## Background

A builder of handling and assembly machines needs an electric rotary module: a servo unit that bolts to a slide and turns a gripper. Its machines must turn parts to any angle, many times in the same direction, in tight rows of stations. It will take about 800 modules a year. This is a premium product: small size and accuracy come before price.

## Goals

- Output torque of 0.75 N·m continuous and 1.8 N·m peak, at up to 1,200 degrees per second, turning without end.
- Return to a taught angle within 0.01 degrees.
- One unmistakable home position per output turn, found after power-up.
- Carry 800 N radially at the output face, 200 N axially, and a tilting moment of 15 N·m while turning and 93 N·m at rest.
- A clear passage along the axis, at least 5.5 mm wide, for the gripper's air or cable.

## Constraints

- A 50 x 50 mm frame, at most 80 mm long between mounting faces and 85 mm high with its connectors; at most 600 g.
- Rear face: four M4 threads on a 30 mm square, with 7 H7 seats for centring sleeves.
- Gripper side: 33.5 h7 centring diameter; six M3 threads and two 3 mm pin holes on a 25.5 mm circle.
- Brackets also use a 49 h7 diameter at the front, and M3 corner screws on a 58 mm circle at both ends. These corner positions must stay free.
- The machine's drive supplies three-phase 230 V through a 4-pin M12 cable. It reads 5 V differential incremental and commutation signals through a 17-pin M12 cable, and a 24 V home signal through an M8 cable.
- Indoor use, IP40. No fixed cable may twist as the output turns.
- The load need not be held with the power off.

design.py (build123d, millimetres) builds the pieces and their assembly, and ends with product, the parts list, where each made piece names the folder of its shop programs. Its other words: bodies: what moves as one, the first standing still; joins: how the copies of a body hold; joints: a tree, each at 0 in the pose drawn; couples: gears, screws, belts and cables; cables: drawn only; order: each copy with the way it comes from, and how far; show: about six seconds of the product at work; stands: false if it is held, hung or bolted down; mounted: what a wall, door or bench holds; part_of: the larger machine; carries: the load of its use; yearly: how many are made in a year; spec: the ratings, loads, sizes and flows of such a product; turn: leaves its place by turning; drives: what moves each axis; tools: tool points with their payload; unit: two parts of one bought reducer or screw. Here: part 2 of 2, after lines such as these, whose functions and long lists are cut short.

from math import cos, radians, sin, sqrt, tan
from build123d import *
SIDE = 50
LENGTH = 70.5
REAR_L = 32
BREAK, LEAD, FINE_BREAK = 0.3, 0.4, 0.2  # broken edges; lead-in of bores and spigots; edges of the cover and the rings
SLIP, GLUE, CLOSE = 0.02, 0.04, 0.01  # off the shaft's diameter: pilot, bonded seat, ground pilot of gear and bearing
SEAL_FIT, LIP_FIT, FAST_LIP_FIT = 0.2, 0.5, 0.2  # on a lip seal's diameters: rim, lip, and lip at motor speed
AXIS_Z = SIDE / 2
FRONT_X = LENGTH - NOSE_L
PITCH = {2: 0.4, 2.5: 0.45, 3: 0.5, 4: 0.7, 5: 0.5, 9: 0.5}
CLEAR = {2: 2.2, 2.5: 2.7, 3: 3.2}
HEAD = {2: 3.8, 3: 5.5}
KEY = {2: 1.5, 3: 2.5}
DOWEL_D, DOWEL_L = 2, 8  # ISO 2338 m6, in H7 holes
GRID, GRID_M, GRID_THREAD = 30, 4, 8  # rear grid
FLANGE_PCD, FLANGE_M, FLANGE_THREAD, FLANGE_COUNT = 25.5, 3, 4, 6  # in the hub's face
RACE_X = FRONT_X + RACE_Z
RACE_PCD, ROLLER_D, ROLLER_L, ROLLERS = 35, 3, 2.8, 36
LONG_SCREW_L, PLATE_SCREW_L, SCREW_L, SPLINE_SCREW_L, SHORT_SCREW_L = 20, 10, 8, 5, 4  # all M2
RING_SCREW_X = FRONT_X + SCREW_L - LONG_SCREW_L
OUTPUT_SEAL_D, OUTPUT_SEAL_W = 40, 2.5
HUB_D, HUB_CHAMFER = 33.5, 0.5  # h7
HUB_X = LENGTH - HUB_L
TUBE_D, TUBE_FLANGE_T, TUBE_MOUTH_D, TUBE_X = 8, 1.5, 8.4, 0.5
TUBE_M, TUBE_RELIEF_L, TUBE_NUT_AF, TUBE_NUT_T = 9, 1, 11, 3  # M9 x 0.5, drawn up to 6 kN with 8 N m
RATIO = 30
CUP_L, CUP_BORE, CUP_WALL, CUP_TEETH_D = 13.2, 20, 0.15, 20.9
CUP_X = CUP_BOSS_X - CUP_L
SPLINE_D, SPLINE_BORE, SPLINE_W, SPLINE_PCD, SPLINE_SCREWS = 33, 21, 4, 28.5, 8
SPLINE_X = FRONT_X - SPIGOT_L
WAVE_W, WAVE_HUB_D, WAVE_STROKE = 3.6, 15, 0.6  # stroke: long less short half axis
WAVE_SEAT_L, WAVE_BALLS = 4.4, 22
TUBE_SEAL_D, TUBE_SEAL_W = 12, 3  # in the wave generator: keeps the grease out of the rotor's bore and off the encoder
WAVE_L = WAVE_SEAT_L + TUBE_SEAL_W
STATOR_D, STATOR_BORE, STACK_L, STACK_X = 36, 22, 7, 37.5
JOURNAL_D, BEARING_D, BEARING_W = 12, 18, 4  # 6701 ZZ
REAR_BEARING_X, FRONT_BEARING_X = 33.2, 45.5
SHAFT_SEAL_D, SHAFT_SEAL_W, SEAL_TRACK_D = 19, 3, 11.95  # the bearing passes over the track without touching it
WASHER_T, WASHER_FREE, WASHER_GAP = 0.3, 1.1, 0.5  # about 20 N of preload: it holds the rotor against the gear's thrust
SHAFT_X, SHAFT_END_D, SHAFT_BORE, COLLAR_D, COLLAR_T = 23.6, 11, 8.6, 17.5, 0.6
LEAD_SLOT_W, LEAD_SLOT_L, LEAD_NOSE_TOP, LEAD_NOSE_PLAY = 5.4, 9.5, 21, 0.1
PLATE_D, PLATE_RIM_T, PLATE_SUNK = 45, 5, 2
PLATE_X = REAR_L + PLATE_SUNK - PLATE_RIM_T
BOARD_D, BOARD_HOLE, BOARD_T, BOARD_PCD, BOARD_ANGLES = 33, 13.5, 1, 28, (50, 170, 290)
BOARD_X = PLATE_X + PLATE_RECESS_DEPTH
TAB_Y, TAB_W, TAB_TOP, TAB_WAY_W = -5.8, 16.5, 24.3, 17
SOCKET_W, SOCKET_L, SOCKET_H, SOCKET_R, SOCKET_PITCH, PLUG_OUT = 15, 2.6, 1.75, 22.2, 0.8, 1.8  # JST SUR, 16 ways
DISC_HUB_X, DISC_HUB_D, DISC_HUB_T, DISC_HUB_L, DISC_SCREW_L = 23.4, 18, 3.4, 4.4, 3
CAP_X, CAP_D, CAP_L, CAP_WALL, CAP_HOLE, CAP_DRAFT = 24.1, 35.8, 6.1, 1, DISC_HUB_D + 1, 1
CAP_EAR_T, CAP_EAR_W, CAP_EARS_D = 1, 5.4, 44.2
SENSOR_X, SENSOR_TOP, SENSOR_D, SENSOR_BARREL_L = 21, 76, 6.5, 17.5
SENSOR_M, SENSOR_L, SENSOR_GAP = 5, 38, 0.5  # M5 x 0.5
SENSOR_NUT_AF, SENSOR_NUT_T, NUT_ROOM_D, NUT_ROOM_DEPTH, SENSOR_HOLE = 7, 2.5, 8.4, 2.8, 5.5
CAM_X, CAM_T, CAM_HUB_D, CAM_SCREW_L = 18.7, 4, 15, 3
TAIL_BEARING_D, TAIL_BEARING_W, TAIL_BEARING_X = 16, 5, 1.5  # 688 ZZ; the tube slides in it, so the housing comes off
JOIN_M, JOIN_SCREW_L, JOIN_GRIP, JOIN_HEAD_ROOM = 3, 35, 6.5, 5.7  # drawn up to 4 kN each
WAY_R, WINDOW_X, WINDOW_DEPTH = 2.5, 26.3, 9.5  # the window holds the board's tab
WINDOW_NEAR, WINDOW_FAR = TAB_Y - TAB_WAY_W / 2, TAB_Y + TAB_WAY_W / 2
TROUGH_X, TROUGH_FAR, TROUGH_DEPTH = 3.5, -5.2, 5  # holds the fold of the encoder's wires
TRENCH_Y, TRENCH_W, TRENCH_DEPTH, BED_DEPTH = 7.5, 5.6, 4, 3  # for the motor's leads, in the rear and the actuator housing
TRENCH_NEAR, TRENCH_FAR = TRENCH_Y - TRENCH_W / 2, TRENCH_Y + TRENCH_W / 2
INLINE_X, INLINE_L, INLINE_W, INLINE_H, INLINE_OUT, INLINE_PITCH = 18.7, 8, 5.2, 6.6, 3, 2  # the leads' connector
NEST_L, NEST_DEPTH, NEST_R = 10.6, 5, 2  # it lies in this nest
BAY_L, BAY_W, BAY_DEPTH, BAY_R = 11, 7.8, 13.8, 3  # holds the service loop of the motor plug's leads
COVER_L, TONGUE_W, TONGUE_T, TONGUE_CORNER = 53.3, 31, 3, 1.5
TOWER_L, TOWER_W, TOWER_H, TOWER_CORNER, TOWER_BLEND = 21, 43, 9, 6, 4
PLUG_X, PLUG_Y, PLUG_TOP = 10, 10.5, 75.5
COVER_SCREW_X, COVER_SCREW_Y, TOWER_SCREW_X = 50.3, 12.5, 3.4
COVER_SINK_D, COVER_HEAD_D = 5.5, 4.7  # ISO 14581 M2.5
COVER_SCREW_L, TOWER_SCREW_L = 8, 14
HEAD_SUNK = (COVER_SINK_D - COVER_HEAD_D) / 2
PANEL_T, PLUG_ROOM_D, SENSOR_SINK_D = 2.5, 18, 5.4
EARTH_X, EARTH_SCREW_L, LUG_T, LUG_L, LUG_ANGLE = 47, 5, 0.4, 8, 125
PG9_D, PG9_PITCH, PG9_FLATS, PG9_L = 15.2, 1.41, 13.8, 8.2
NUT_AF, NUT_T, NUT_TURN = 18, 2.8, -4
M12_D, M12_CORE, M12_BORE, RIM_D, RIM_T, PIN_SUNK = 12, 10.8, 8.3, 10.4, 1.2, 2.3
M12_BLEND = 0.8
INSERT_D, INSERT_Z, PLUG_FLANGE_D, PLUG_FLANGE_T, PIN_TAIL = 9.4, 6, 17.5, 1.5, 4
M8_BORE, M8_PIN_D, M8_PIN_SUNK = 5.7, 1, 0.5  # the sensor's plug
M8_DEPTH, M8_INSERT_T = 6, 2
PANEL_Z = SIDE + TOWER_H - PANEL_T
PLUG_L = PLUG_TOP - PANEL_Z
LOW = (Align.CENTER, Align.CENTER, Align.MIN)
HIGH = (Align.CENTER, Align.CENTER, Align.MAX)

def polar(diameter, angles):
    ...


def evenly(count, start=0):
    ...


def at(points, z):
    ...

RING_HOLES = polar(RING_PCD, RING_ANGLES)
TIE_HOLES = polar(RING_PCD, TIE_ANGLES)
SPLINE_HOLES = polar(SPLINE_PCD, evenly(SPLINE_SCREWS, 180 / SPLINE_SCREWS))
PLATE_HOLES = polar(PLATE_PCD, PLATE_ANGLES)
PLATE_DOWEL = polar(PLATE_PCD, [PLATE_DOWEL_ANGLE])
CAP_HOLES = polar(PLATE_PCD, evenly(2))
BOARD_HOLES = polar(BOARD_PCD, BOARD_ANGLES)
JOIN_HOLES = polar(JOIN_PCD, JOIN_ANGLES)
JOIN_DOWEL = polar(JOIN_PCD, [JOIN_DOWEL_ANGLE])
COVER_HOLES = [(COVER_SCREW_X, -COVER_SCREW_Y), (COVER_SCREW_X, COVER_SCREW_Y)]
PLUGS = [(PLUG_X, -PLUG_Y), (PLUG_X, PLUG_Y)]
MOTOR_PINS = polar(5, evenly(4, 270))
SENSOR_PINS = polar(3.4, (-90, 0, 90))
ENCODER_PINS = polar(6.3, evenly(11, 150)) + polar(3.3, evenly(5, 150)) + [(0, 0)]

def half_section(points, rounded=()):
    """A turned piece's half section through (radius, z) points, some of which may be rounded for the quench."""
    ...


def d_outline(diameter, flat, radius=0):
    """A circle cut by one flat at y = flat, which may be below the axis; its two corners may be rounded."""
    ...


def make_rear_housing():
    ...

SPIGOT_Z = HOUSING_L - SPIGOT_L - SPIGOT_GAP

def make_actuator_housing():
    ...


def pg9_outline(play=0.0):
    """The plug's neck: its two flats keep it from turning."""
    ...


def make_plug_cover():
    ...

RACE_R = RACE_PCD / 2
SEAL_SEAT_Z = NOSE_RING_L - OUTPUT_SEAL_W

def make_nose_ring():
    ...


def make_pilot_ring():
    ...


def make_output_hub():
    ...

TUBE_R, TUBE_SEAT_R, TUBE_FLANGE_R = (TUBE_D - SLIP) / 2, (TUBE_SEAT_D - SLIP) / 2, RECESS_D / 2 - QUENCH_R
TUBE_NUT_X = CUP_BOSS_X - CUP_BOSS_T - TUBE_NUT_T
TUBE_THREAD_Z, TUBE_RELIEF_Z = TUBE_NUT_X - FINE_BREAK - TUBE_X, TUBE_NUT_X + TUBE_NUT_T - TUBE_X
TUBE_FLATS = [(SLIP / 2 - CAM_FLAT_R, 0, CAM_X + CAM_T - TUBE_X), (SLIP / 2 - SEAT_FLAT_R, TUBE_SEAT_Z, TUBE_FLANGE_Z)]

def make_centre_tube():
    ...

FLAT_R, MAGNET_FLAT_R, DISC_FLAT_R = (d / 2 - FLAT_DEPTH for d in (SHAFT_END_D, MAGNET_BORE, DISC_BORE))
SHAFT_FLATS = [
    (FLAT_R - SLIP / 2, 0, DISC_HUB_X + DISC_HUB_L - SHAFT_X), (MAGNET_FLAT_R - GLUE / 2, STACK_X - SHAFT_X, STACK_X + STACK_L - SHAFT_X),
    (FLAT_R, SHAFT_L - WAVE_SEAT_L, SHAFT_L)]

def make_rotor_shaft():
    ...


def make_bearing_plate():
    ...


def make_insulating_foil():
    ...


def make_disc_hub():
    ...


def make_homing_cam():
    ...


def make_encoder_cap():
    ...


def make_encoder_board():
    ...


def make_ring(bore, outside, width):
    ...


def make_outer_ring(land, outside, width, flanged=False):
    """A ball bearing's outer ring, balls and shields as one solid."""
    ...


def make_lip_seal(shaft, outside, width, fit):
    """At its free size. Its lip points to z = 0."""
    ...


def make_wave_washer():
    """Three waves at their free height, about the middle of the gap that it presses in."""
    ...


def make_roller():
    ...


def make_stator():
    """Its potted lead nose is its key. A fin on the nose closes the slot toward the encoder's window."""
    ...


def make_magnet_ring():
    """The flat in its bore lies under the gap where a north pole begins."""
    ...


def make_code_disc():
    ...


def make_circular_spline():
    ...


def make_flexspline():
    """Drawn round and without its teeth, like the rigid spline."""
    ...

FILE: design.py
def wave_outline(inside):
    """The wave's ellipse, so far inside the cup's bore; its long axis stands upright."""
    long = (CUP_BORE - SLIP) / 2 - inside
    with BuildSketch() as outline:
        Ellipse(long, long - WAVE_STROKE, rotation=90)
    return outline.sketch


WAVE_RING_T, WAVE_BALL_D = 0.45, 1.6
WAVE_BEARING_T = 2 * WAVE_RING_T + WAVE_BALL_D - 0.2


def make_wave_generator():
    with BuildPart() as plug:
        extrude(wave_outline(WAVE_BEARING_T), WAVE_W)
        with Locations((0, 0, WAVE_W)):  # a puller grips in the groove behind its hub
            Cylinder(WAVE_HUB_D / 2 - 1, WAVE_L - WAVE_W, align=LOW)
        with Locations((0, 0, WAVE_L)):
            Cylinder(WAVE_HUB_D / 2, TUBE_SEAL_W, align=HIGH)
        extrude(d_outline(SHAFT_END_D, FLAT_R), WAVE_L, mode=Mode.SUBTRACT)
        with Locations((0, 0, WAVE_L)):
            CounterSinkHole(TUBE_SEAL_D / 2, TUBE_SEAL_D / 2 + BREAK, TUBE_SEAL_W, 90)
    return plug.part


def make_wave_bearing():
    long = (CUP_BORE - SLIP - WAVE_BEARING_T) / 2
    with BuildPart() as bearing:
        loft([Plane.XY.offset(z) * wave_outline(inside) for z, inside in ((0, 0), (WAVE_W - LEAD, 0), (WAVE_W, FINE_BREAK))], ruled=True)
        extrude(wave_outline(WAVE_RING_T), WAVE_W, mode=Mode.SUBTRACT)
        extrude(wave_outline(WAVE_BEARING_T - WAVE_RING_T), WAVE_W)
        extrude(wave_outline(WAVE_BEARING_T), WAVE_W, mode=Mode.SUBTRACT)
        with Locations(*[((long - WAVE_STROKE) * x, long * y, WAVE_W / 2) for x, y in polar(2, evenly(WAVE_BALLS, 4))]):
            Sphere(WAVE_BALL_D / 2)
    return bearing.part


def make_board_socket():
    with BuildPart() as socket:
        Box(SOCKET_W, SOCKET_L, SOCKET_H, align=LOW)
        with Locations((0, 0.5, 0.4)):
            Box(SOCKET_W - 2, SOCKET_L, 1, align=LOW, mode=Mode.SUBTRACT)
    return socket.part


def make_board_plug():
    with BuildPart() as plug:
        with Locations((0, SOCKET_L / 2, 0.4)):
            Box(SOCKET_W - 2 + 0.03, SOCKET_L - 0.5, 1, align=(Align.CENTER, Align.MAX, Align.MIN))
        with Locations((0, SOCKET_L / 2, 0.15)):
            Box(SOCKET_W - 1, PLUG_OUT, SOCKET_H - 0.25, align=(Align.CENTER, Align.MIN, Align.MIN))
    return plug.part


def inline_outline(play=0.0):
    """The nose of the in-line plug; one cut corner is its key."""
    with BuildSketch() as outline:
        Rectangle(INLINE_W - 1.2 + play, INLINE_H - 2.4 + play)
        chamfer(outline.vertices().group_by(Axis.Y)[0].sort_by(Axis.X)[0], 0.8)
    return outline.sketch


def make_inline_socket():
    with BuildPart() as socket:
        Box(INLINE_W, INLINE_H, INLINE_L, align=LOW)
        extrude(inline_outline(), INLINE_L / 2, mode=Mode.SUBTRACT)
    return socket.part


def make_inline_plug():
    with BuildPart() as plug:
        extrude(inline_outline(0.03), INLINE_L / 2)
        Box(INLINE_W - 0.4, INLINE_H - 2.2, INLINE_OUT, align=HIGH)
    return plug.part


def ridges(core, crest, start, pitch, turns):
    """Half section of a thread that stands in the open, as plain rings."""
    teeth = [p for k in range(turns) for p in (
        (core / 2, start + pitch * (k + 0.1)), (crest / 2, start + pitch * (k + 0.44)), (crest / 2, start + pitch * (k + 0.56)), (core / 2, start + pitch * (k + 0.9)))]
    return half_section([(core / 2 - 0.2, teeth[0][1]), *teeth, (core / 2 - 0.2, teeth[-1][1])])


def make_plug_shell(quick_lock):
    """From the underside of the panel. The encoder's plug has four thread segments for a quick-lock nut."""
    neck, top = PANEL_T + NUT_T, PLUG_L - RIM_T
    with BuildPart() as shell:
        Cylinder(PG9_D / 2, neck, align=LOW)
        Cylinder(PG9_D / 2 - 0.6, PG9_L, align=LOW)
        revolve(ridges(PG9_D - 1.2, PG9_D, neck, PG9_PITCH, 2), Axis.Z)
        extrude(pg9_outline(), PG9_L, mode=Mode.INTERSECT)
        Cylinder(PLUG_FLANGE_D / 2, PLUG_FLANGE_T, align=HIGH)
        Cylinder(M12_CORE / 2, top, align=LOW)
        fillet(shell.edges().filter_by(GeomType.CIRCLE).sort_by_distance((0, M12_CORE / 2, PG9_L))[0], M12_BLEND)
        chamfer(shell.edges().sort_by(Axis.Z)[-1], FINE_BREAK)
        if quick_lock:
            for angle in evenly(4, 27):
                revolve(Rot(0, 0, angle) * ridges(M12_CORE, M12_D - 0.4, top - 6.7, 1, 5), Axis.Z, 46)
        else:
            revolve(ridges(M12_CORE, M12_D, top - 9.3, 1, 9), Axis.Z)
        with Locations((0.9 - PG9_FLATS / 2, -2.5, PG9_L)):  # a small mark on the neck's top, at the rear
            Box(1.2, 1, 0.7, align=LOW)
        Hole(INSERT_D / 2)
    return shell.part


def make_plug_insert(pins, pin_d):
    with BuildPart() as insert:
        with Locations((0, 0, PLUG_L)):
            Cylinder(INSERT_D / 2, PLUG_L - INSERT_Z, align=HIGH)
            Cylinder(RIM_D / 2, RIM_T, align=HIGH)
            CounterSinkHole(M12_BORE / 2, M12_BORE / 2 + BREAK, 9, 90)
        with Locations(*at(polar(M12_BORE, [315]), PLUG_L - 0.6)):  # A-coded key
            Cylinder(0.55, 8.4, align=HIGH)
        with Locations(*pins):
            Hole(pin_d / 2)
    return insert.part


def make_pin(diameter, length):
    with BuildPart() as pin:
        Cylinder(diameter / 2, length, align=LOW)
        fillet(pin.edges().sort_by(Axis.Z)[-1], 0.4 * diameter)
    return pin.part


def make_plug_nut():
    with BuildPart() as nut:
        with BuildSketch():
            RegularPolygon(NUT_AF / 2, 6, major_radius=False, rotation=30)
        extrude(amount=NUT_T)
        revolve(half_section([
            (PG9_D / 2 + 0.4, 0), (NUT_AF / 2, 0), (NUT_AF / 2 + 1.1, 0.6), (NUT_AF / 2 + 1.1, NUT_T - 0.6), (NUT_AF / 2, NUT_T), (PG9_D / 2 + 0.4, NUT_T),
            (PG9_D / 2, NUT_T - 0.4), (PG9_D / 2, 0.4)]), Axis.Z, mode=Mode.INTERSECT)
    return nut.part


def make_thin_nut(size, across, thickness):
    with BuildPart() as nut:
        extrude(key_outline(across, 0), thickness)
        Hole(size / 2)
    return nut.part


SENSOR_STEM_L = SENSOR_L - SENSOR_BARREL_L
SENSOR_BARE_L = SENSOR_TOP - SENSOR_BARREL_L - SIDE - TONGUE_T  # thread that stands above the cover


def make_sensor():
    """From its sensing face; M8 x 1 plug to IEC 61076-2-104."""
    with BuildPart() as sensor:
        Cylinder(SENSOR_M / 2, SENSOR_STEM_L - SENSOR_BARE_L, align=LOW)
        Cylinder(SENSOR_M / 2 - 0.3, SENSOR_STEM_L, align=LOW)
        revolve(ridges(SENSOR_M - 0.6, SENSOR_M, SENSOR_STEM_L - SENSOR_BARE_L, PITCH[SENSOR_M], 9), Axis.Z)
        with Locations((0, 0, SENSOR_L)):
            Cylinder(SENSOR_D / 2, SENSOR_BARREL_L, align=HIGH)
            Cylinder(SENSOR_D / 2 + 0.2, 1.8, align=HIGH)
            Hole(M8_BORE / 2, M8_DEPTH + M8_INSERT_T)
        chamfer(sensor.edges().group_by(Axis.Z)[-1].sort_by(SortBy.RADIUS)[-1], BREAK)
        revolve(ridges(SENSOR_D, 7.8, SENSOR_L - 5.4, 1, 2), Axis.Z)
        with Locations(*[Rot(0, 0, a) * Location((SENSOR_D / 2, 0, SENSOR_L - 11), (0, 90, 0)) for a in evenly(3, 105)]):  # lamp windows
            Hole(0.8, 0.6)
    return sensor.part


def make_sensor_insert():
    with BuildPart() as insert:
        Cylinder(M8_BORE / 2, M8_INSERT_T, align=LOW)
        with Locations(*SENSOR_PINS):
            Hole(M8_PIN_D / 2)
    return insert.part


def make_earth_lug():
    with BuildPart() as lug:
        with BuildSketch():
            Circle(2.6)
            Rectangle(LUG_L, 1.8, align=(Align.MIN, Align.CENTER))
        extrude(amount=LUG_T)
        with Locations((LUG_L, 0, 0)):  # crimped barrel
            Box(4, 1.8, 1.7, align=(Align.MAX, Align.CENTER, Align.MIN))
        Hole(CLEAR[2.5] / 2)
    return lug.part


def shank(size, length):
    return half_section([(0, 0), (size / 2, 0), (size / 2, 0.12 * size - length), (0.38 * size, -length), (0, -length)])


def key_outline(across, z):
    with BuildSketch(Plane.XY.offset(z)) as key:
        RegularPolygon(across / 2, 6, major_radius=False)
    return key.sketch


def make_cap_screw(size, length):
    with BuildPart() as screw:
        Cylinder(HEAD[size] / 2, size, align=LOW)
        chamfer(screw.edges().sort_by(Axis.Z)[-1], size / 12)
        revolve(shank(size, length), Axis.Z)
        extrude(key_outline(KEY[size], size), -0.55 * size, mode=Mode.SUBTRACT)
    return screw.part


def make_pan_screw():
    with BuildPart() as screw:
        revolve(half_section([(0, 0), (2, 0), (2, 0.7), (1.2, 1.6), (0, 1.6)]), Axis.Z)
        revolve(shank(2, SHORT_SCREW_L), Axis.Z)
        with Locations((0, 0, 1.6)):
            Box(2, 0.4, 0.95, align=HIGH, mode=Mode.SUBTRACT)
            Box(0.4, 2, 0.95, align=HIGH, mode=Mode.SUBTRACT)
    return screw.part


def make_button_screw():
    with BuildPart() as screw:
        revolve(half_section([(0, 0), (2.35, 0), (2.35, 0.2), (2.15, 0.55), (1.2, 1.4), (0, 1.4)]), Axis.Z)
        revolve(shank(2.5, EARTH_SCREW_L), Axis.Z)
        extrude(key_outline(1.5, 1.4), -0.85, mode=Mode.SUBTRACT)
    return screw.part


def make_set_screw(size, length):
    with BuildPart() as screw:
        revolve(shank(size, length), Axis.Z)
        extrude(key_outline(0.45 * size, 0), -0.4 * length, mode=Mode.SUBTRACT)
    return screw.part


def make_cover_screw(length):
    """Countersunk, with a T8 six-lobe socket."""
    with BuildPart() as screw:
        Cone(1.25, COVER_HEAD_D / 2, COVER_HEAD_D / 2 - 1.25, align=HIGH)
        revolve(shank(2.5, length), Axis.Z)
        with BuildSketch():
            Circle(1.2)
            with PolarLocations(1.3, 6):
                Circle(0.44, mode=Mode.SUBTRACT)
        extrude(amount=-0.9, mode=Mode.SUBTRACT)
    return screw.part


def make_dowel():
    with BuildPart() as dowel:
        Cylinder(DOWEL_D / 2, DOWEL_L, align=LOW)
        chamfer(dowel.edges().filter_by(GeomType.CIRCLE), 0.2)
    return dowel.part


def forward(x, point=(0, 0)):
    """At station x, with the piece's z along the axis."""
    return Location(Plane((x, point[0], AXIS_Z + point[1]), x_dir=(0, 1, 0), z_dir=(1, 0, 0)))


def backward(x, point=(0, 0)):
    """At station x, with the piece's z toward the rear."""
    return Location(Plane((x, point[0], AXIS_Z + point[1]), x_dir=(0, -1, 0), z_dir=(-1, 0, 0)))


# The encoder's harness, in the order of the board's socket: signal, pin of the M12 plug, colour
HARNESS = [
    ("A", 4, "green"), ("A_N", 13, "yellow"), ("B_N", 3, "pink"), ("B", 8, "grey"), ("Z", 6, "blue"), ("Z_N", 12, "violet"),
    ("+5V", 9, "red"), ("+5V", 15, "red"), ("GND", 7, "black"), ("GND", 16, "black"),
    ("U", 1, "brown"), ("U_N", 14, "white"), ("V_N", 10, "orange"), ("V", 2, "green"), ("W", 11, "yellow"), ("W_N", 5, "grey")]

INLINE_Z = SIDE - NEST_DEPTH + INLINE_H / 2
PIN_END_Z = PANEL_Z + INSERT_Z - PIN_TAIL

if __name__ == "__main__":
    roller, pan_screw, dowel = make_roller(), make_pan_screw(), make_dowel()
    screw, long_screw, plate_screw, spline_screw = (make_cap_screw(2, length) for length in (SCREW_L, LONG_SCREW_L, PLATE_SCREW_L, SPLINE_SCREW_L))
    join_screw, cover_screw, plug_nut = make_cap_screw(JOIN_M, JOIN_SCREW_L), make_cover_screw(COVER_SCREW_L), make_plug_nut()
    inner_ring = make_ring(JOURNAL_D, 13.8, BEARING_W)
    encoder_pin, motor_pin = (make_pin(d, PLUG_TOP - PIN_SUNK - PIN_END_Z) for d in (0.6, 1))
    encoder_plug, motor_plug = (Pos(*p, PANEL_Z) for p in PLUGS)
    sensor_plug, sensor_pin = Pos(SENSOR_X, 0, SENSOR_TOP - M8_DEPTH - M8_INSERT_T), make_pin(M8_PIN_D, M8_DEPTH + M8_INSERT_T - M8_PIN_SUNK)
    on_board, in_nest = backward(BOARD_X - BOARD_T, (TAB_Y, SOCKET_R)), forward(INLINE_X, (TRENCH_Y, INLINE_Z - AXIS_Z))
    assembly = Compound(children=[
        forward(REAR_L) * make_actuator_housing(),  # Actuator housing-1
        forward(0) * make_rear_housing(),  # Rear housing-1
        Pos(0, 0, SIDE) * make_plug_cover(),  # Plug cover-1
        forward(FRONT_X) * make_pilot_ring(),  # Pilot ring-1
        forward(RACE_X) * make_nose_ring(),  # Nose ring-1
        forward(HUB_X) * make_output_hub(),  # Output hub-1
        *[forward(RACE_X) * Rot(0, 0, a) * Pos(RACE_R, 0) * Rot(0, 45 * (-1) ** k, 0) * roller for k, a in enumerate(evenly(ROLLERS))],  # Roller
        forward(RACE_X + SEAL_SEAT_Z) * make_lip_seal(HUB_D, OUTPUT_SEAL_D, OUTPUT_SEAL_W, LIP_FIT),  # Output seal-1
        forward(REAR_L - DOWEL_L / 2, JOIN_DOWEL[0]) * dowel,  # Dowel-1
        forward(REAR_L + PLATE_SUNK - DOWEL_L / 2, PLATE_DOWEL[0]) * dowel,  # Dowel-2
        *[backward(FRONT_X, p) * screw for p in TIE_HOLES],  # Tie screw
        *[backward(RING_SCREW_X, p) * long_screw for p in RING_HOLES],  # Nose screw
        forward(TUBE_X) * make_centre_tube(),  # Centre tube-1
        forward(CUP_X) * make_flexspline(),  # Flexspline-1
        forward(TUBE_NUT_X) * make_thin_nut(TUBE_M, TUBE_NUT_AF, TUBE_NUT_T),  # Tube nut-1
        forward(SPLINE_X) * make_circular_spline(),  # Circular spline-1
        *[backward(SPLINE_X, p) * spline_screw for p in SPLINE_HOLES],  # Spline screw
        forward(CUP_X) * make_wave_generator(),  # Wave generator-1
        forward(CUP_X) * make_wave_bearing(),  # Wave bearing-1
        backward(CUP_X + WAVE_L) * make_lip_seal(2 * TUBE_R, TUBE_SEAL_D, TUBE_SEAL_W, FAST_LIP_FIT),  # Tube seal-1
        forward(SHAFT_X) * make_rotor_shaft(),  # Rotor shaft-1
        forward(STACK_X) * make_magnet_ring(),  # Magnet ring-1
        forward(STACK_X) * make_stator(),  # Stator-1
        forward(FRONT_BEARING_X) * inner_ring,  # Front bearing inner ring-1
        forward(FRONT_BEARING_X) * make_outer_ring(14, BEARING_D, BEARING_W, flanged=True),  # Front bearing outer ring-1
        forward(REAR_BEARING_X) * inner_ring,  # Rotor bearing inner ring-1
        forward(REAR_BEARING_X) * make_outer_ring(14, BEARING_D, BEARING_W),  # Rotor bearing outer ring-1
        backward(REAR_L + SPIGOT_Z) * make_lip_seal(SEAL_TRACK_D, SHAFT_SEAL_D, SHAFT_SEAL_W, FAST_LIP_FIT),  # Shaft seal-1
        forward(REAR_BEARING_X - WASHER_GAP) * make_wave_washer(),  # Wave washer-1
        forward(PLATE_X) * make_bearing_plate(),  # Bearing plate-1
        forward(PLATE_X + PLATE_RIM_T) * make_insulating_foil(),  # Insulating foil-1
        *[backward(PLATE_X, p) * plate_screw for p in PLATE_HOLES],  # Plate screw
        backward(BOARD_X) * make_encoder_board(),  # Encoder board-1
        on_board * make_board_socket(),  # Board socket-1
        on_board * make_board_plug(),  # Board plug-1
        *[backward(BOARD_X - BOARD_T, p) * pan_screw for p in BOARD_HOLES],  # Board screw
        forward(DISC_HUB_X) * make_disc_hub(),  # Disc hub-1
        forward(DISC_HUB_X + DISC_HUB_T) * make_code_disc(),  # Code disc-1
        Pos(DISC_HUB_X + DISC_HUB_T / 2, 0, AXIS_Z + SHAFT_FLATS[0][0] + DISC_SCREW_L) * make_set_screw(2, DISC_SCREW_L),  # Disc set screw-1
        forward(CAP_X) * make_encoder_cap(),  # Encoder cap-1
        *[backward(PLATE_X - CAP_EAR_T, p) * pan_screw for p in CAP_HOLES],  # Cap screw
        forward(CAM_X) * make_homing_cam(),  # Homing cam-1

        Location((CAM_X + CAM_T / 2, 0, AXIS_Z + TUBE_FLATS[0][0] - CAM_SCREW_L), (180, 0, 0)) * make_set_screw(2.5, CAM_SCREW_L),  # Cam set screw-1
        forward(TAIL_BEARING_X) * make_ring(TUBE_D, 10.6, TAIL_BEARING_W),  # Tube bearing inner ring-1
        forward(TAIL_BEARING_X) * make_outer_ring(10.8, TAIL_BEARING_D, TAIL_BEARING_W),  # Tube bearing outer ring-1
        *[backward(REAR_L + JOIN_GRIP - JOIN_SCREW_L, p) * join_screw for p in JOIN_HOLES],  # Housing screw
        in_nest * make_inline_socket(),  # Lead socket-1
        in_nest * make_inline_plug(),  # Lead plug-1
        Location((EARTH_X, 0, SIDE), (0, 0, LUG_ANGLE)) * make_earth_lug(),  # Earth lug-1
        Pos(EARTH_X, 0, SIDE + LUG_T) * make_button_screw(),  # Earth screw-1
        encoder_plug * make_plug_shell(quick_lock=True),  # Encoder plug shell-1
        encoder_plug * make_plug_insert(ENCODER_PINS, 0.6),  # Encoder plug insert-1
        *[encoder_plug * Pos(*p, INSERT_Z - PIN_TAIL) * encoder_pin for p in ENCODER_PINS],  # Encoder plug pin
        motor_plug * make_plug_shell(quick_lock=False),  # Motor plug shell-1
        motor_plug * make_plug_insert(MOTOR_PINS, 1),  # Motor plug insert-1
        *[motor_plug * Pos(*p, INSERT_Z - PIN_TAIL) * motor_pin for p in MOTOR_PINS],  # Motor plug pin
        *[Location((*p, SIDE + TOWER_H), (0, 0, NUT_TURN)) * plug_nut for p in PLUGS],  # Plug nut
        *[Pos(*p, SIDE + TONGUE_T - HEAD_SUNK) * cover_screw for p in COVER_HOLES],  # Cover screw
        Pos(TOWER_SCREW_X, 0, SIDE + TOWER_H - HEAD_SUNK) * make_cover_screw(TOWER_SCREW_L),  # Tower screw-1
        Pos(SENSOR_X, 0, SENSOR_TOP - SENSOR_L) * make_sensor(),  # Homing sensor-1
        Pos(SENSOR_X, 0, SIDE - SENSOR_NUT_T) * make_thin_nut(SENSOR_M, SENSOR_NUT_AF, SENSOR_NUT_T),  # Sensor nut-1
        sensor_plug * make_sensor_insert(),  # Sensor plug insert-1
        *[sensor_plug * Pos(*p) * sensor_pin for p in SENSOR_PINS],  # Sensor plug pin
    ])

UP, DOWN, AHEAD, BACK = [0, 0, 1], [0, 0, -1], [1, 0, 0], [-1, 0, 0]
ACROSS = [0, 1, 0]
LEAD_D, LEAD_BEND, WIRE_D, WIRE_BEND = 1, 3.3, 0.4, 1.25  # AWG 26 to the motor, AWG 32 to the encoder
CHANNEL_Z = SIDE + 0.9
# The in-line connector's contacts as (y, z), by the motor plug's pin: 1 U, 2 V, 4 W, 3 earth
CONTACTS = {pin: (TRENCH_Y + side * INLINE_PITCH / 2, INLINE_Z + level * INLINE_PITCH / 2) for pin, side, level in ((1, -1, -1), (2, -1, 1), (4, 1, -1), (3, 1, 1))}
LEAD_COLOURS = {1: "brown", 2: "white", 4: "black", 3: "green-yellow"}


def copies(name, count, first=1):
    return [f"{name}-{k}" for k in range(first, first + count)]


def cable(diameter, colour, way):
    return {"d": diameter, "finish": f"{colour} plastic", "through": [["frame", list(point), list(direction)] for point, direction in way]}


def to_socket(pin):
    return (INLINE_X + INLINE_L, *CONTACTS[pin]), BACK


def stator_lead(pin, place):
    """Out of the stator's nose, round its fin and along the bed to the in-line socket."""
    x, foot = STACK_X + 0.1 + 1.3 * place, AXIS_Z + LEAD_NOSE_TOP
    return cable(LEAD_D, LEAD_COLOURS[pin], [
        ((x, 0, foot), UP), ((x, LEAD_BEND, foot + LEAD_BEND), ACROSS),
        ((STACK_X - LEAD_BEND, 2 * LEAD_BEND + 1.2 * place, max(CONTACTS[pin][1], SIDE - BED_DEPTH + 1.4)), BACK), to_socket(pin)])


def plug_lead(pin, place):
    """From the motor plug's pin down into the bay, round its service loop and up to the in-line plug."""
    x, y = PLUG_X + MOTOR_PINS[pin - 1][0], PLUG_Y + MOTOR_PINS[pin - 1][1]
    lane, end, low = TRENCH_FAR - BAY_W / 2 + 1.3 * (place - 1.5), INLINE_X - INLINE_OUT, SIDE - BAY_DEPTH + LEAD_D
    aside, bend = CONTACTS[pin][0] - lane, LEAD_BEND + LEAD_D * (CONTACTS[pin][1] > INLINE_Z)
    return cable(LEAD_D, LEAD_COLOURS[pin], [
        ((x, y, PIN_END_Z), DOWN), ((end - 3 * LEAD_BEND, lane, SIDE - LEAD_BEND - 1), DOWN), ((end - 3 * LEAD_BEND, lane, low + LEAD_BEND), DOWN),
        ((end - 2 * LEAD_BEND, lane, low), AHEAD), ((end - LEAD_BEND, lane, low + LEAD_BEND), UP),
        ((end - bend, lane + 0.2 * aside, CONTACTS[pin][1] - bend), (0, 0.15 * aside, 1)), ((end, *CONTACTS[pin]), AHEAD)])


def encoder_wire(way, pin, colour):
    """Over the window's edge, past the sensor, twice folded in the trough, and up to the encoder plug's pin."""
    place = way - (len(HARNESS) - 1) / 2
    x, y = PLUG_X + ENCODER_PINS[pin - 1][0], -PLUG_Y + ENCODER_PINS[pin - 1][1]
    start_x, start_y, start_z = BOARD_X - BOARD_T - SOCKET_H / 2, TAB_Y + place * SOCKET_PITCH, AXIS_Z + SOCKET_R + SOCKET_L / 2 + PLUG_OUT
    lane, level = (WINDOW_NEAR + TROUGH_FAR) / 2 + place * (WIRE_D + 0.1), SIDE - TROUGH_DEPTH + 2 * WIRE_D
    rear_fold, front_fold = PLUG_X + 6, WINDOW_X - 2
    (fan_x, fan_y), = polar(2, [20 + 2.5 * way])
    return cable(WIRE_D, colour, [
        ((start_x, start_y, start_z), UP), ((start_x - WIRE_BEND * fan_x, start_y - WIRE_BEND * fan_y, start_z + WIRE_BEND), (-fan_x, -fan_y, 0)), ((SENSOR_X, lane, level + 4 * WIRE_BEND), BACK),
        ((rear_fold, lane, level + 4 * WIRE_BEND), BACK), ((rear_fold - WIRE_BEND, lane, level + 3 * WIRE_BEND), DOWN), ((rear_fold, lane, level + 2 * WIRE_BEND), AHEAD),
        ((front_fold, lane, level + 2 * WIRE_BEND), AHEAD), ((front_fold + WIRE_BEND, lane, level + WIRE_BEND), DOWN), ((front_fold, lane, level), BACK),
        ((x + 2, lane, level), BACK), ((x, lane, level + 2), UP), ((x, y, PANEL_Z - PLUG_FLANGE_T), UP), ((x, y, PIN_END_Z), UP)])


def thread(male, diameter, pitch, start, end):
    return {"male": male, "d": diameter, "pitch": pitch, "from": list(start), "to": list(end)}


def made(folder, material, finish, **more):
    return {"folder": folder, "material": material, "finish": finish, **more}


def unit(name, material, finish, grams, **more):
    return {"bought": name, "material": material, "finish": finish, "grams": grams, **more}


def put(names, way, travel):
    return {"put": names if isinstance(names, list) else [names], "from": way, "travel": travel}


REDUCER = "strain wave reducer, cup type, size 8, 30:1, hollow"
# At 0.75 N m the gear, 60 % efficient, takes 42 mNm and the three seals 11 to 15
MOTOR = "frameless servo motor 36 x 12, 10 poles, 230 V 0.3 A, 64 mNm rated, 140 mNm peak"
ROTOR_BEARING = "ball bearing 6701 ZZ C3, 12 x 18 x 4"
FRONT_BEARING = "flanged ball bearing F6701 ZZ C3, 12 x 18 x 4"
ENCODER_PLUG = "M12 panel plug, 17 pins, quick lock, Pg9, 30 V 1.5 A"
MOTOR_PLUG = "M12 panel plug, 4 pins, earth pin bonded to the shell, Pg9, 250 V 4 A"
SENSOR = "inductive proximity sensor M5 x 0.5, range 1 mm, PNP, 10 to 30 V, with M8 plug"
PG9_THREAD = [thread(True, PG9_D, PG9_PITCH, (0, 0, 0), (0, 0, PG9_L))]
RED = "#c4212f anodised aluminium"
ENCODER_PLUG_PARTS = ["Encoder plug shell-1", "Encoder plug insert-1", *copies("Encoder plug pin", len(ENCODER_PINS))]
MOTOR_PLUG_PARTS = ["Motor plug shell-1", "Motor plug insert-1", *copies("Motor plug pin", len(MOTOR_PINS))]
SENSOR_PARTS = ["Homing sensor-1", "Sensor plug insert-1", *copies("Sensor plug pin", len(SENSOR_PINS))]
OUTPUT_FACE = [LENGTH, 0, AXIS_Z]
(LUG_END,), (LUG_WAY,) = polar(2 * LUG_L, [LUG_ANGLE]), polar(2, [LUG_ANGLE])

product = {
    "name": "Electric rotary module",
    "yearly": 800,
    "pieces": {
        "Actuator housing": made("actuator_housing", "aluminium A356", "aluminium"),  # temper T6: it yields at 200 MPa and bears 350 under a screw's head
        "Rear housing": made("rear_housing", "aluminium 6061-T6", RED),
        "Plug cover": made("plug_cover", "aluminium 6061-T6", RED),
        "Pilot ring": made("pilot_ring", "case-hardening steel 16MnCr5", "#dde2e6 polished steel"),
        "Nose ring": made("nose_ring", "case-hardening steel 16MnCr5", "#b0b4b8 matt nickel"),
        "Output hub": made("output_hub", "case-hardening steel 16MnCr5", "blackened steel"),
        "Centre tube": made("centre_tube", "case-hardening steel 16MnCr5", "blackened steel", threads=[thread(True, TUBE_M, PITCH[TUBE_M], (0, 0, TUBE_THREAD_Z), (0, 0, TUBE_RELIEF_Z))]),
        "Rotor shaft": made("rotor_shaft", "steel C45", "steel"),
        "Bearing plate": made("bearing_plate", "aluminium 6061-T6", "aluminium"),
        "Insulating foil": made("insulating_foil", "PET", "white plastic"),
        "Disc hub": made("disc_hub", "aluminium 6061-T6", "aluminium"),
        "Homing cam": made("homing_cam", "free-cutting steel 11SMnPb30", "blackened steel"),
        "Encoder cap": made("encoder_cap", "PBT-GF30", "black plastic"),
        "Encoder board": made("encoder_board", "FR4", "green"),
        "Roller": unit("graded roller 3 x 2.8 for crossed-roller bearings, 62 HRC", "bearing steel 100Cr6", "steel", 0.15),
        "Flexspline": unit(REDUCER, "alloy steel 42CrMo4", "steel", 2.6),
        "Circular spline": unit(REDUCER, "ductile iron", "steel", 10),
        "Wave generator": unit(REDUCER, "steel C45", "steel", 3.9),
        "Wave bearing": unit(REDUCER, "bearing steel 100Cr6", "steel", 1.7),
        "Stator": unit(MOTOR, "electrical steel and copper, potted", "dark grey plastic", 47),
        "Magnet ring": unit(MOTOR, "NdFeB on a steel ring", "nickel", 8),
        "Front bearing inner ring": unit(FRONT_BEARING, "bearing steel 100Cr6", "steel", 1.1),
        "Front bearing outer ring": unit(FRONT_BEARING, "bearing steel 100Cr6", "steel", 2.3),
        "Rotor bearing inner ring": unit(ROTOR_BEARING, "bearing steel 100Cr6", "steel", 1.1),
        "Rotor bearing outer ring": unit(ROTOR_BEARING, "bearing steel 100Cr6", "steel", 2),
        "Tube bearing inner ring": {"bought": "BEARING 688"},
        "Tube bearing outer ring": {"bought": "BEARING 688"},
        "Wave washer": unit(f"wave spring washer 15.8 x 17.8 x {WASHER_T}, {WASHER_FREE} high", "spring steel", "blackened steel", 0.1, flexible=True),
        "Output seal": unit("radial lip seal 33.5 x 40 x 2.5, NBR, made to order", "rubber NBR", "black rubber", 1.2),
        "Shaft seal": unit("springless low-drag lip seal 12 x 19 x 3, NBR", "rubber NBR", "black rubber", 0.6),
        "Tube seal": unit("springless low-drag lip seal 8 x 12 x 3, NBR", "rubber NBR", "black rubber", 0.3),
        "Code disc": unit("reflective code disc 26 x 14, 2000 lines, index and commutation set to its flat; a kit with the read head", "stainless steel 304", "chrome", 0.9),
        "Board socket": unit("JST SM16B-SURS-TF socket, 16 ways, keyed, 30 V 0.5 A", "PA6", "ivory plastic", 0.1),
        "Board plug": unit("JST 16SUR-32S plug, 16 ways, keyed, 30 V 0.5 A", "PA6", "white plastic", 0.1),
        "Lead socket": unit("in-line crimp socket, 2 x 2 ways, 2 mm pitch, keyed, 250 V 2 A", "PA6", "ivory plastic", 0.3),
        "Lead plug": unit("in-line crimp plug, 2 x 2 ways, 2 mm pitch, keyed, 250 V 2 A", "PA6", "white plastic", 0.2),
        "Encoder plug shell": unit(ENCODER_PLUG, "brass", "nickel", 9, threads=PG9_THREAD),
        "Encoder plug insert": unit(ENCODER_PLUG, "PA6", "black plastic", 0.5),
        "Encoder plug pin": unit(ENCODER_PLUG, "brass", "gold", 0.04),
        "Motor plug shell": unit(MOTOR_PLUG, "brass", "nickel", 9.5, threads=PG9_THREAD),
        "Motor plug insert": unit(MOTOR_PLUG, "PA6", "black plastic", 0.5),
        "Motor plug pin": unit(MOTOR_PLUG, "brass", "gold", 0.12),
        "Plug nut": unit("lock nut Pg9, 18 across flats", "brass", "nickel", 2.2, threads=[thread(False, PG9_D, PG9_PITCH, (0, 0, 0), (0, 0, NUT_T))]),
        "Homing sensor": unit(SENSOR, "stainless steel 303", "stainless steel", 3.6, threads=[thread(True, SENSOR_M, PITCH[SENSOR_M], (0, 0, 0), (0, 0, SENSOR_STEM_L))]),
        "Sensor plug insert": unit(SENSOR, "PA6", "black plastic", 0.06),
        "Sensor plug pin": unit(SENSOR, "brass", "nickel", 0.05),
        "Sensor nut": unit("thin nut M5 x 0.5, 7 across flats", "stainless steel 303", "stainless steel", 0.4,
                           threads=[thread(False, SENSOR_M, PITCH[SENSOR_M], (0, 0, 0), (0, 0, SENSOR_NUT_T))]),
        "Tube nut": unit("lock nut M9 x 0.5, 11 across flats", "steel C45", "zinc steel", 1, threads=[thread(False, TUBE_M, PITCH[TUBE_M], (0, 0, 0), (0, 0, TUBE_NUT_T))]),
        "Earth lug": unit("toothed locking ring terminal M2.5, 0.25 mm2", "phosphor bronze", "tin", 0.2),
        "Cover screw": unit("countersunk six-lobe screw ISO 14581 M2.5 x 8", "stainless steel 304", "stainless steel", 0.3,
                            threads=[thread(True, 2.5, PITCH[2.5], (0, 0, -1.1), (0, 0, -COVER_SCREW_L))]),
        "Tower screw": unit("countersunk six-lobe screw ISO 14581 M2.5 x 14", "stainless steel 304", "stainless steel", 0.5,
                            threads=[thread(True, 2.5, PITCH[2.5], (0, 0, -1.1), (0, 0, -TOWER_SCREW_L))]),
        "Dowel": {"bought": f"ISO2338 {DOWEL_D}x{DOWEL_L}"},
        # Socket screws are class 12.9, for the static tilting moment. All screws and the tube's nut go in with thread-locking adhesive.
        "Tie screw": {"bought": f"ISO4762 M2x{SCREW_L}"},
        "Spline screw": {"bought": f"ISO4762 M2x{SPLINE_SCREW_L}"},
        "Plate screw": {"bought": f"ISO4762 M2x{PLATE_SCREW_L}"},
        "Nose screw": {"bought": f"ISO4762 M2x{LONG_SCREW_L}"},
        "Housing screw": {"bought": f"ISO4762 M{JOIN_M}x{JOIN_SCREW_L}"},
        "Board screw": {"bought": f"ISO7045 M2x{SHORT_SCREW_L}"},
        "Cap screw": {"bought": f"ISO7045 M2x{SHORT_SCREW_L}"},
        "Earth screw": {"bought": f"ISO7380 M2.5x{EARTH_SCREW_L}"},
        "Disc set screw": {"bought": f"ISO4026 M2x{DISC_SCREW_L}"},
        "Cam set screw": {"bought": f"ISO4026 M2.5x{CAM_SCREW_L}"},
    },
    "bodies": {
        "frame": ["Rear housing-1", "Actuator housing-1"],
        "output": ["Output hub-1", "Flexspline-1", "Tube nut-1", "Centre tube-1", "Homing cam-1", "Cam set screw-1", "Tube bearing inner ring-1"],
        "rotor": ["Rotor shaft-1", "Magnet ring-1", "Front bearing inner ring-1", "Rotor bearing inner ring-1", "Wave generator-1", "Wave bearing-1", "Tube seal-1",
                  "Disc hub-1", "Code disc-1", "Disc set screw-1"],
    },
    "joins": [
        ["Stator-1", "Actuator housing-1", "glue"],
        ["Magnet ring-1", "Rotor shaft-1", "glue"],
        ["Code disc-1", "Disc hub-1", "glue"],
        ["Insulating foil-1", "Bearing plate-1", "glue"],
        ["Wave generator-1", "Rotor shaft-1", "press"],  # the flat drives it; a film of sealant keeps oil out of the seat
        ["Front bearing inner ring-1", "Rotor shaft-1", "press"],
        ["Rotor bearing inner ring-1", "Rotor shaft-1", "press"],
        ["Dowel-2", "Actuator housing-1", "press"],
        ["Tube bearing outer ring-1", "Rear housing-1", "glue"],
        ["Output seal-1", "Nose ring-1", "press"],
        ["Shaft seal-1", "Actuator housing-1", "press"],
        ["Tube seal-1", "Wave generator-1", "press"],
        # Shell, insert and pins of each plug are moulded or latched together by its maker
        *[[part, parts[1], "press"] for parts in (ENCODER_PLUG_PARTS, MOTOR_PLUG_PARTS, SENSOR_PARTS) for part in (parts[0], *parts[2:])],
        ["Board socket-1", "Encoder board-1", "solder"],
        # Friction locks that pull out again
        ["Board plug-1", "Board socket-1", "press"],
        ["Lead plug-1", "Lead socket-1", "press"],
    ],
    "joints": [
        {"name": "turn", "type": "hinge", "on": "frame", "moves": "output", "at": [RACE_X, 0, AXIS_Z], "axis": AHEAD},
        {"name": "motor", "type": "hinge", "on": "frame", "moves": "rotor", "at": [FRONT_BEARING_X + BEARING_W / 2, 0, AXIS_Z], "axis": AHEAD},
    ],
    "couples": [{"follows": "motor", "drive": "turn", "ratio": -RATIO, "between": ["Wave bearing-1", "Flexspline-1"], "unit": True}],
    "drives": [{"joint": "turn", "by": ["Stator-1", "Magnet ring-1"], "rated": 0.75, "peak": 1.8, "speed": 1200, "brake": False}],
    "tools": [{"on": "Output hub-1", "at": OUTPUT_FACE, "payload_kg": 20}],
    # Supplies, all from the servo drive and the controller in the host machine's cabinet:
    #   230 V three-phase, 0.3 A rated and 0.6 A peak: motor plug, pins 1 U, 2 V and 4 W, by the in-line connector to the stator's leads. There is no brake.
    #     The fuses and the winding's current-time limit are in the drive.
    #   Protective earth: motor plug, pin 3, by the same connector and a green-yellow lead to the lug on the bare actuator housing,
    #     and by the plug's shell to the cover. Plug seats, countersinks and screw seats of the two anodised pieces are left bare.
    #   5 V, 0.2 A: encoder plug, pins 9 and 7 (sense 15 and 16), by the harness to the board, whose two line drivers
    #     send A, B, index, U, V and W back as RS-422 pairs.
    #   24 V, 12 mA: the homing sensor's own M8 plug, which also takes its PNP output to the drive's home input.
    #   The host machine's stop button takes the torque off in the drive. No cable crosses the joint.
    "cables": [
        *[stator_lead(pin, place) for place, pin in enumerate((2, 1, 4))],
        cable(LEAD_D, LEAD_COLOURS[3], [((EARTH_X + LUG_END[0], LUG_END[1], CHANNEL_Z), (*LUG_WAY, 0)), ((STACK_X, CONTACTS[3][0], CHANNEL_Z), BACK), to_socket(3)]),
        *[plug_lead(pin, place) for place, pin in enumerate(CONTACTS)],
        *[encoder_wire(way, pin, colour) for way, (_, pin, colour) in enumerate(HARNESS)],
    ],
    "order": [
        {"put": ["Actuator housing-1"]},
        put("Stator-1", BACK, 25),
        {"group": "rotor", "steps": [
            {"put": ["Rotor shaft-1"]},
            put("Magnet ring-1", BACK, 25),
            put(["Front bearing outer ring-1", "Front bearing inner ring-1"], AHEAD, 20),
            put(["Rotor bearing outer ring-1", "Rotor bearing inner ring-1"], BACK, 20)]},
        put("@rotor", BACK, 40),
        put("Wave washer-1", BACK, 15),
        put("Dowel-2", BACK, 10),
        {"group": "plate", "steps": [{"put": ["Bearing plate-1"]}, put("Insulating foil-1", AHEAD, 8)]},
        put("@plate", BACK, 20),
        put(copies("Plate screw", len(PLATE_HOLES)), BACK, 20),
        put("Shaft seal-1", AHEAD, 15),
        put(["Wave generator-1", "Wave bearing-1"], AHEAD, 15),
        put("Tube seal-1", AHEAD, 10),
        {"group": "output", "steps": [
            {"put": ["Nose ring-1"]},
            put("Output hub-1", BACK, 20),
            *[put(name, [-1, y, z], 8) for name, (y, z) in zip(copies("Roller", ROLLERS), polar(2, evenly(ROLLERS)))],
            put("Pilot ring-1", BACK, 20),
            put(copies("Tie screw", len(TIE_HOLES)), BACK, 15),
            put("Output seal-1", AHEAD, 10),
            put("Centre tube-1", AHEAD, 75),
            put("Flexspline-1", BACK, 70),
            put("Tube nut-1", BACK, 70),
            put("Circular spline-1", BACK, 60),
            put(copies("Spline screw", SPLINE_SCREWS), BACK, 20)]},
        # The rotor's flats point up and the tube's down as the wave generator slides into the meshed cup
        put("@output", AHEAD, 70),
        put(copies("Nose screw", len(RING_HOLES)), BACK, 45),
        {"group": "board", "steps": [{"put": ["Encoder board-1"]}, put("Board socket-1", BACK, 5)]},  # reflowed with the board's other parts
        put("@board", BACK, 40),
        put(copies("Board screw", len(BOARD_HOLES)), BACK, 15),
        {"group": "disc", "steps": [{"put": ["Disc hub-1"]}, put("Code disc-1", AHEAD, 5)]},
        put("@disc", BACK, 35),
        put("Disc set screw-1", UP, 25),
        put("Encoder cap-1", BACK, 40),
        put(copies("Cap screw", len(CAP_HOLES)), BACK, 15),
        put("Homing cam-1", BACK, 30),
        put("Cam set screw-1", DOWN, 25),
        put("Dowel-1", BACK, 10),
        {"group": "rear", "steps": [{"put": ["Rear housing-1"]}, put(["Tube bearing outer ring-1", "Tube bearing inner ring-1"], AHEAD, 35)]},
        put("@rear", BACK, 40),
        put(copies("Housing screw", len(JOIN_HOLES)), BACK, 45),
        put("Earth lug-1", UP, 5),
        put("Earth screw-1", UP, 10),
        {"group": "cover", "steps": [
            {"put": ["Plug cover-1"]},
            put(ENCODER_PLUG_PARTS, DOWN, 30),
            put(MOTOR_PLUG_PARTS, DOWN, 30),
            put(copies("Plug nut", len(PLUGS)), UP, 20),
            put(SENSOR_PARTS, UP, 25),
            put("Sensor nut-1", DOWN, 15)]},
        # The cover stands on its rear edge while its two harnesses are plugged; their slack folds into trough and bay
        {"group": "leads", "steps": [{"put": ["Lead socket-1"]}, put("Lead plug-1", BACK, 6)]},
        put("@leads", UP, 10),
        put("Board plug-1", UP, 5),
        put("@cover", UP, 20),
        put([*copies("Cover screw", len(COVER_HOLES)), "Tower screw-1"], UP, 35),
    ],
    "show": [
        {"move": {"turn": 90}, "seconds": 1},
        {"move": {"turn": 180}, "seconds": 1},
        {"move": {"turn": -45}, "seconds": 1.5},
        {"move": {"turn": 360}, "seconds": 2.5},
    ],
    "carries": [{"on": ["Output hub-1"], "newtons": 800}],
    "stands": False,
    "mounted": ["Rear housing-1"],
    "part_of": "handling and assembly machine",
    "spec": {
        "size": [LENGTH, SIDE, SENSOR_TOP],
        "grams": 533,
        "volts": 230,
        "ip": 40,
        "mates": [["Rear housing-1", f"holes {GRID}"], ["Output hub-1", f"PCD {FLANGE_PCD}"]],
        "loads": [
            {"on": "Output hub-1", "newtons": 200, "way": AHEAD, "at": OUTPUT_FACE},
            {"on": "Output hub-1", "newtons": 150, "way": DOWN, "at": [RACE_X + 100, 0, AXIS_Z]},  # 15 N m of tilt while it turns
            {"on": "Output hub-1", "newtons": 93, "way": DOWN, "at": [RACE_X + 1000, 0, AXIS_Z]},  # 93 N m of tilt at rest
            {"joint": "turn", "newton_metres": 1.8}],
    },
}
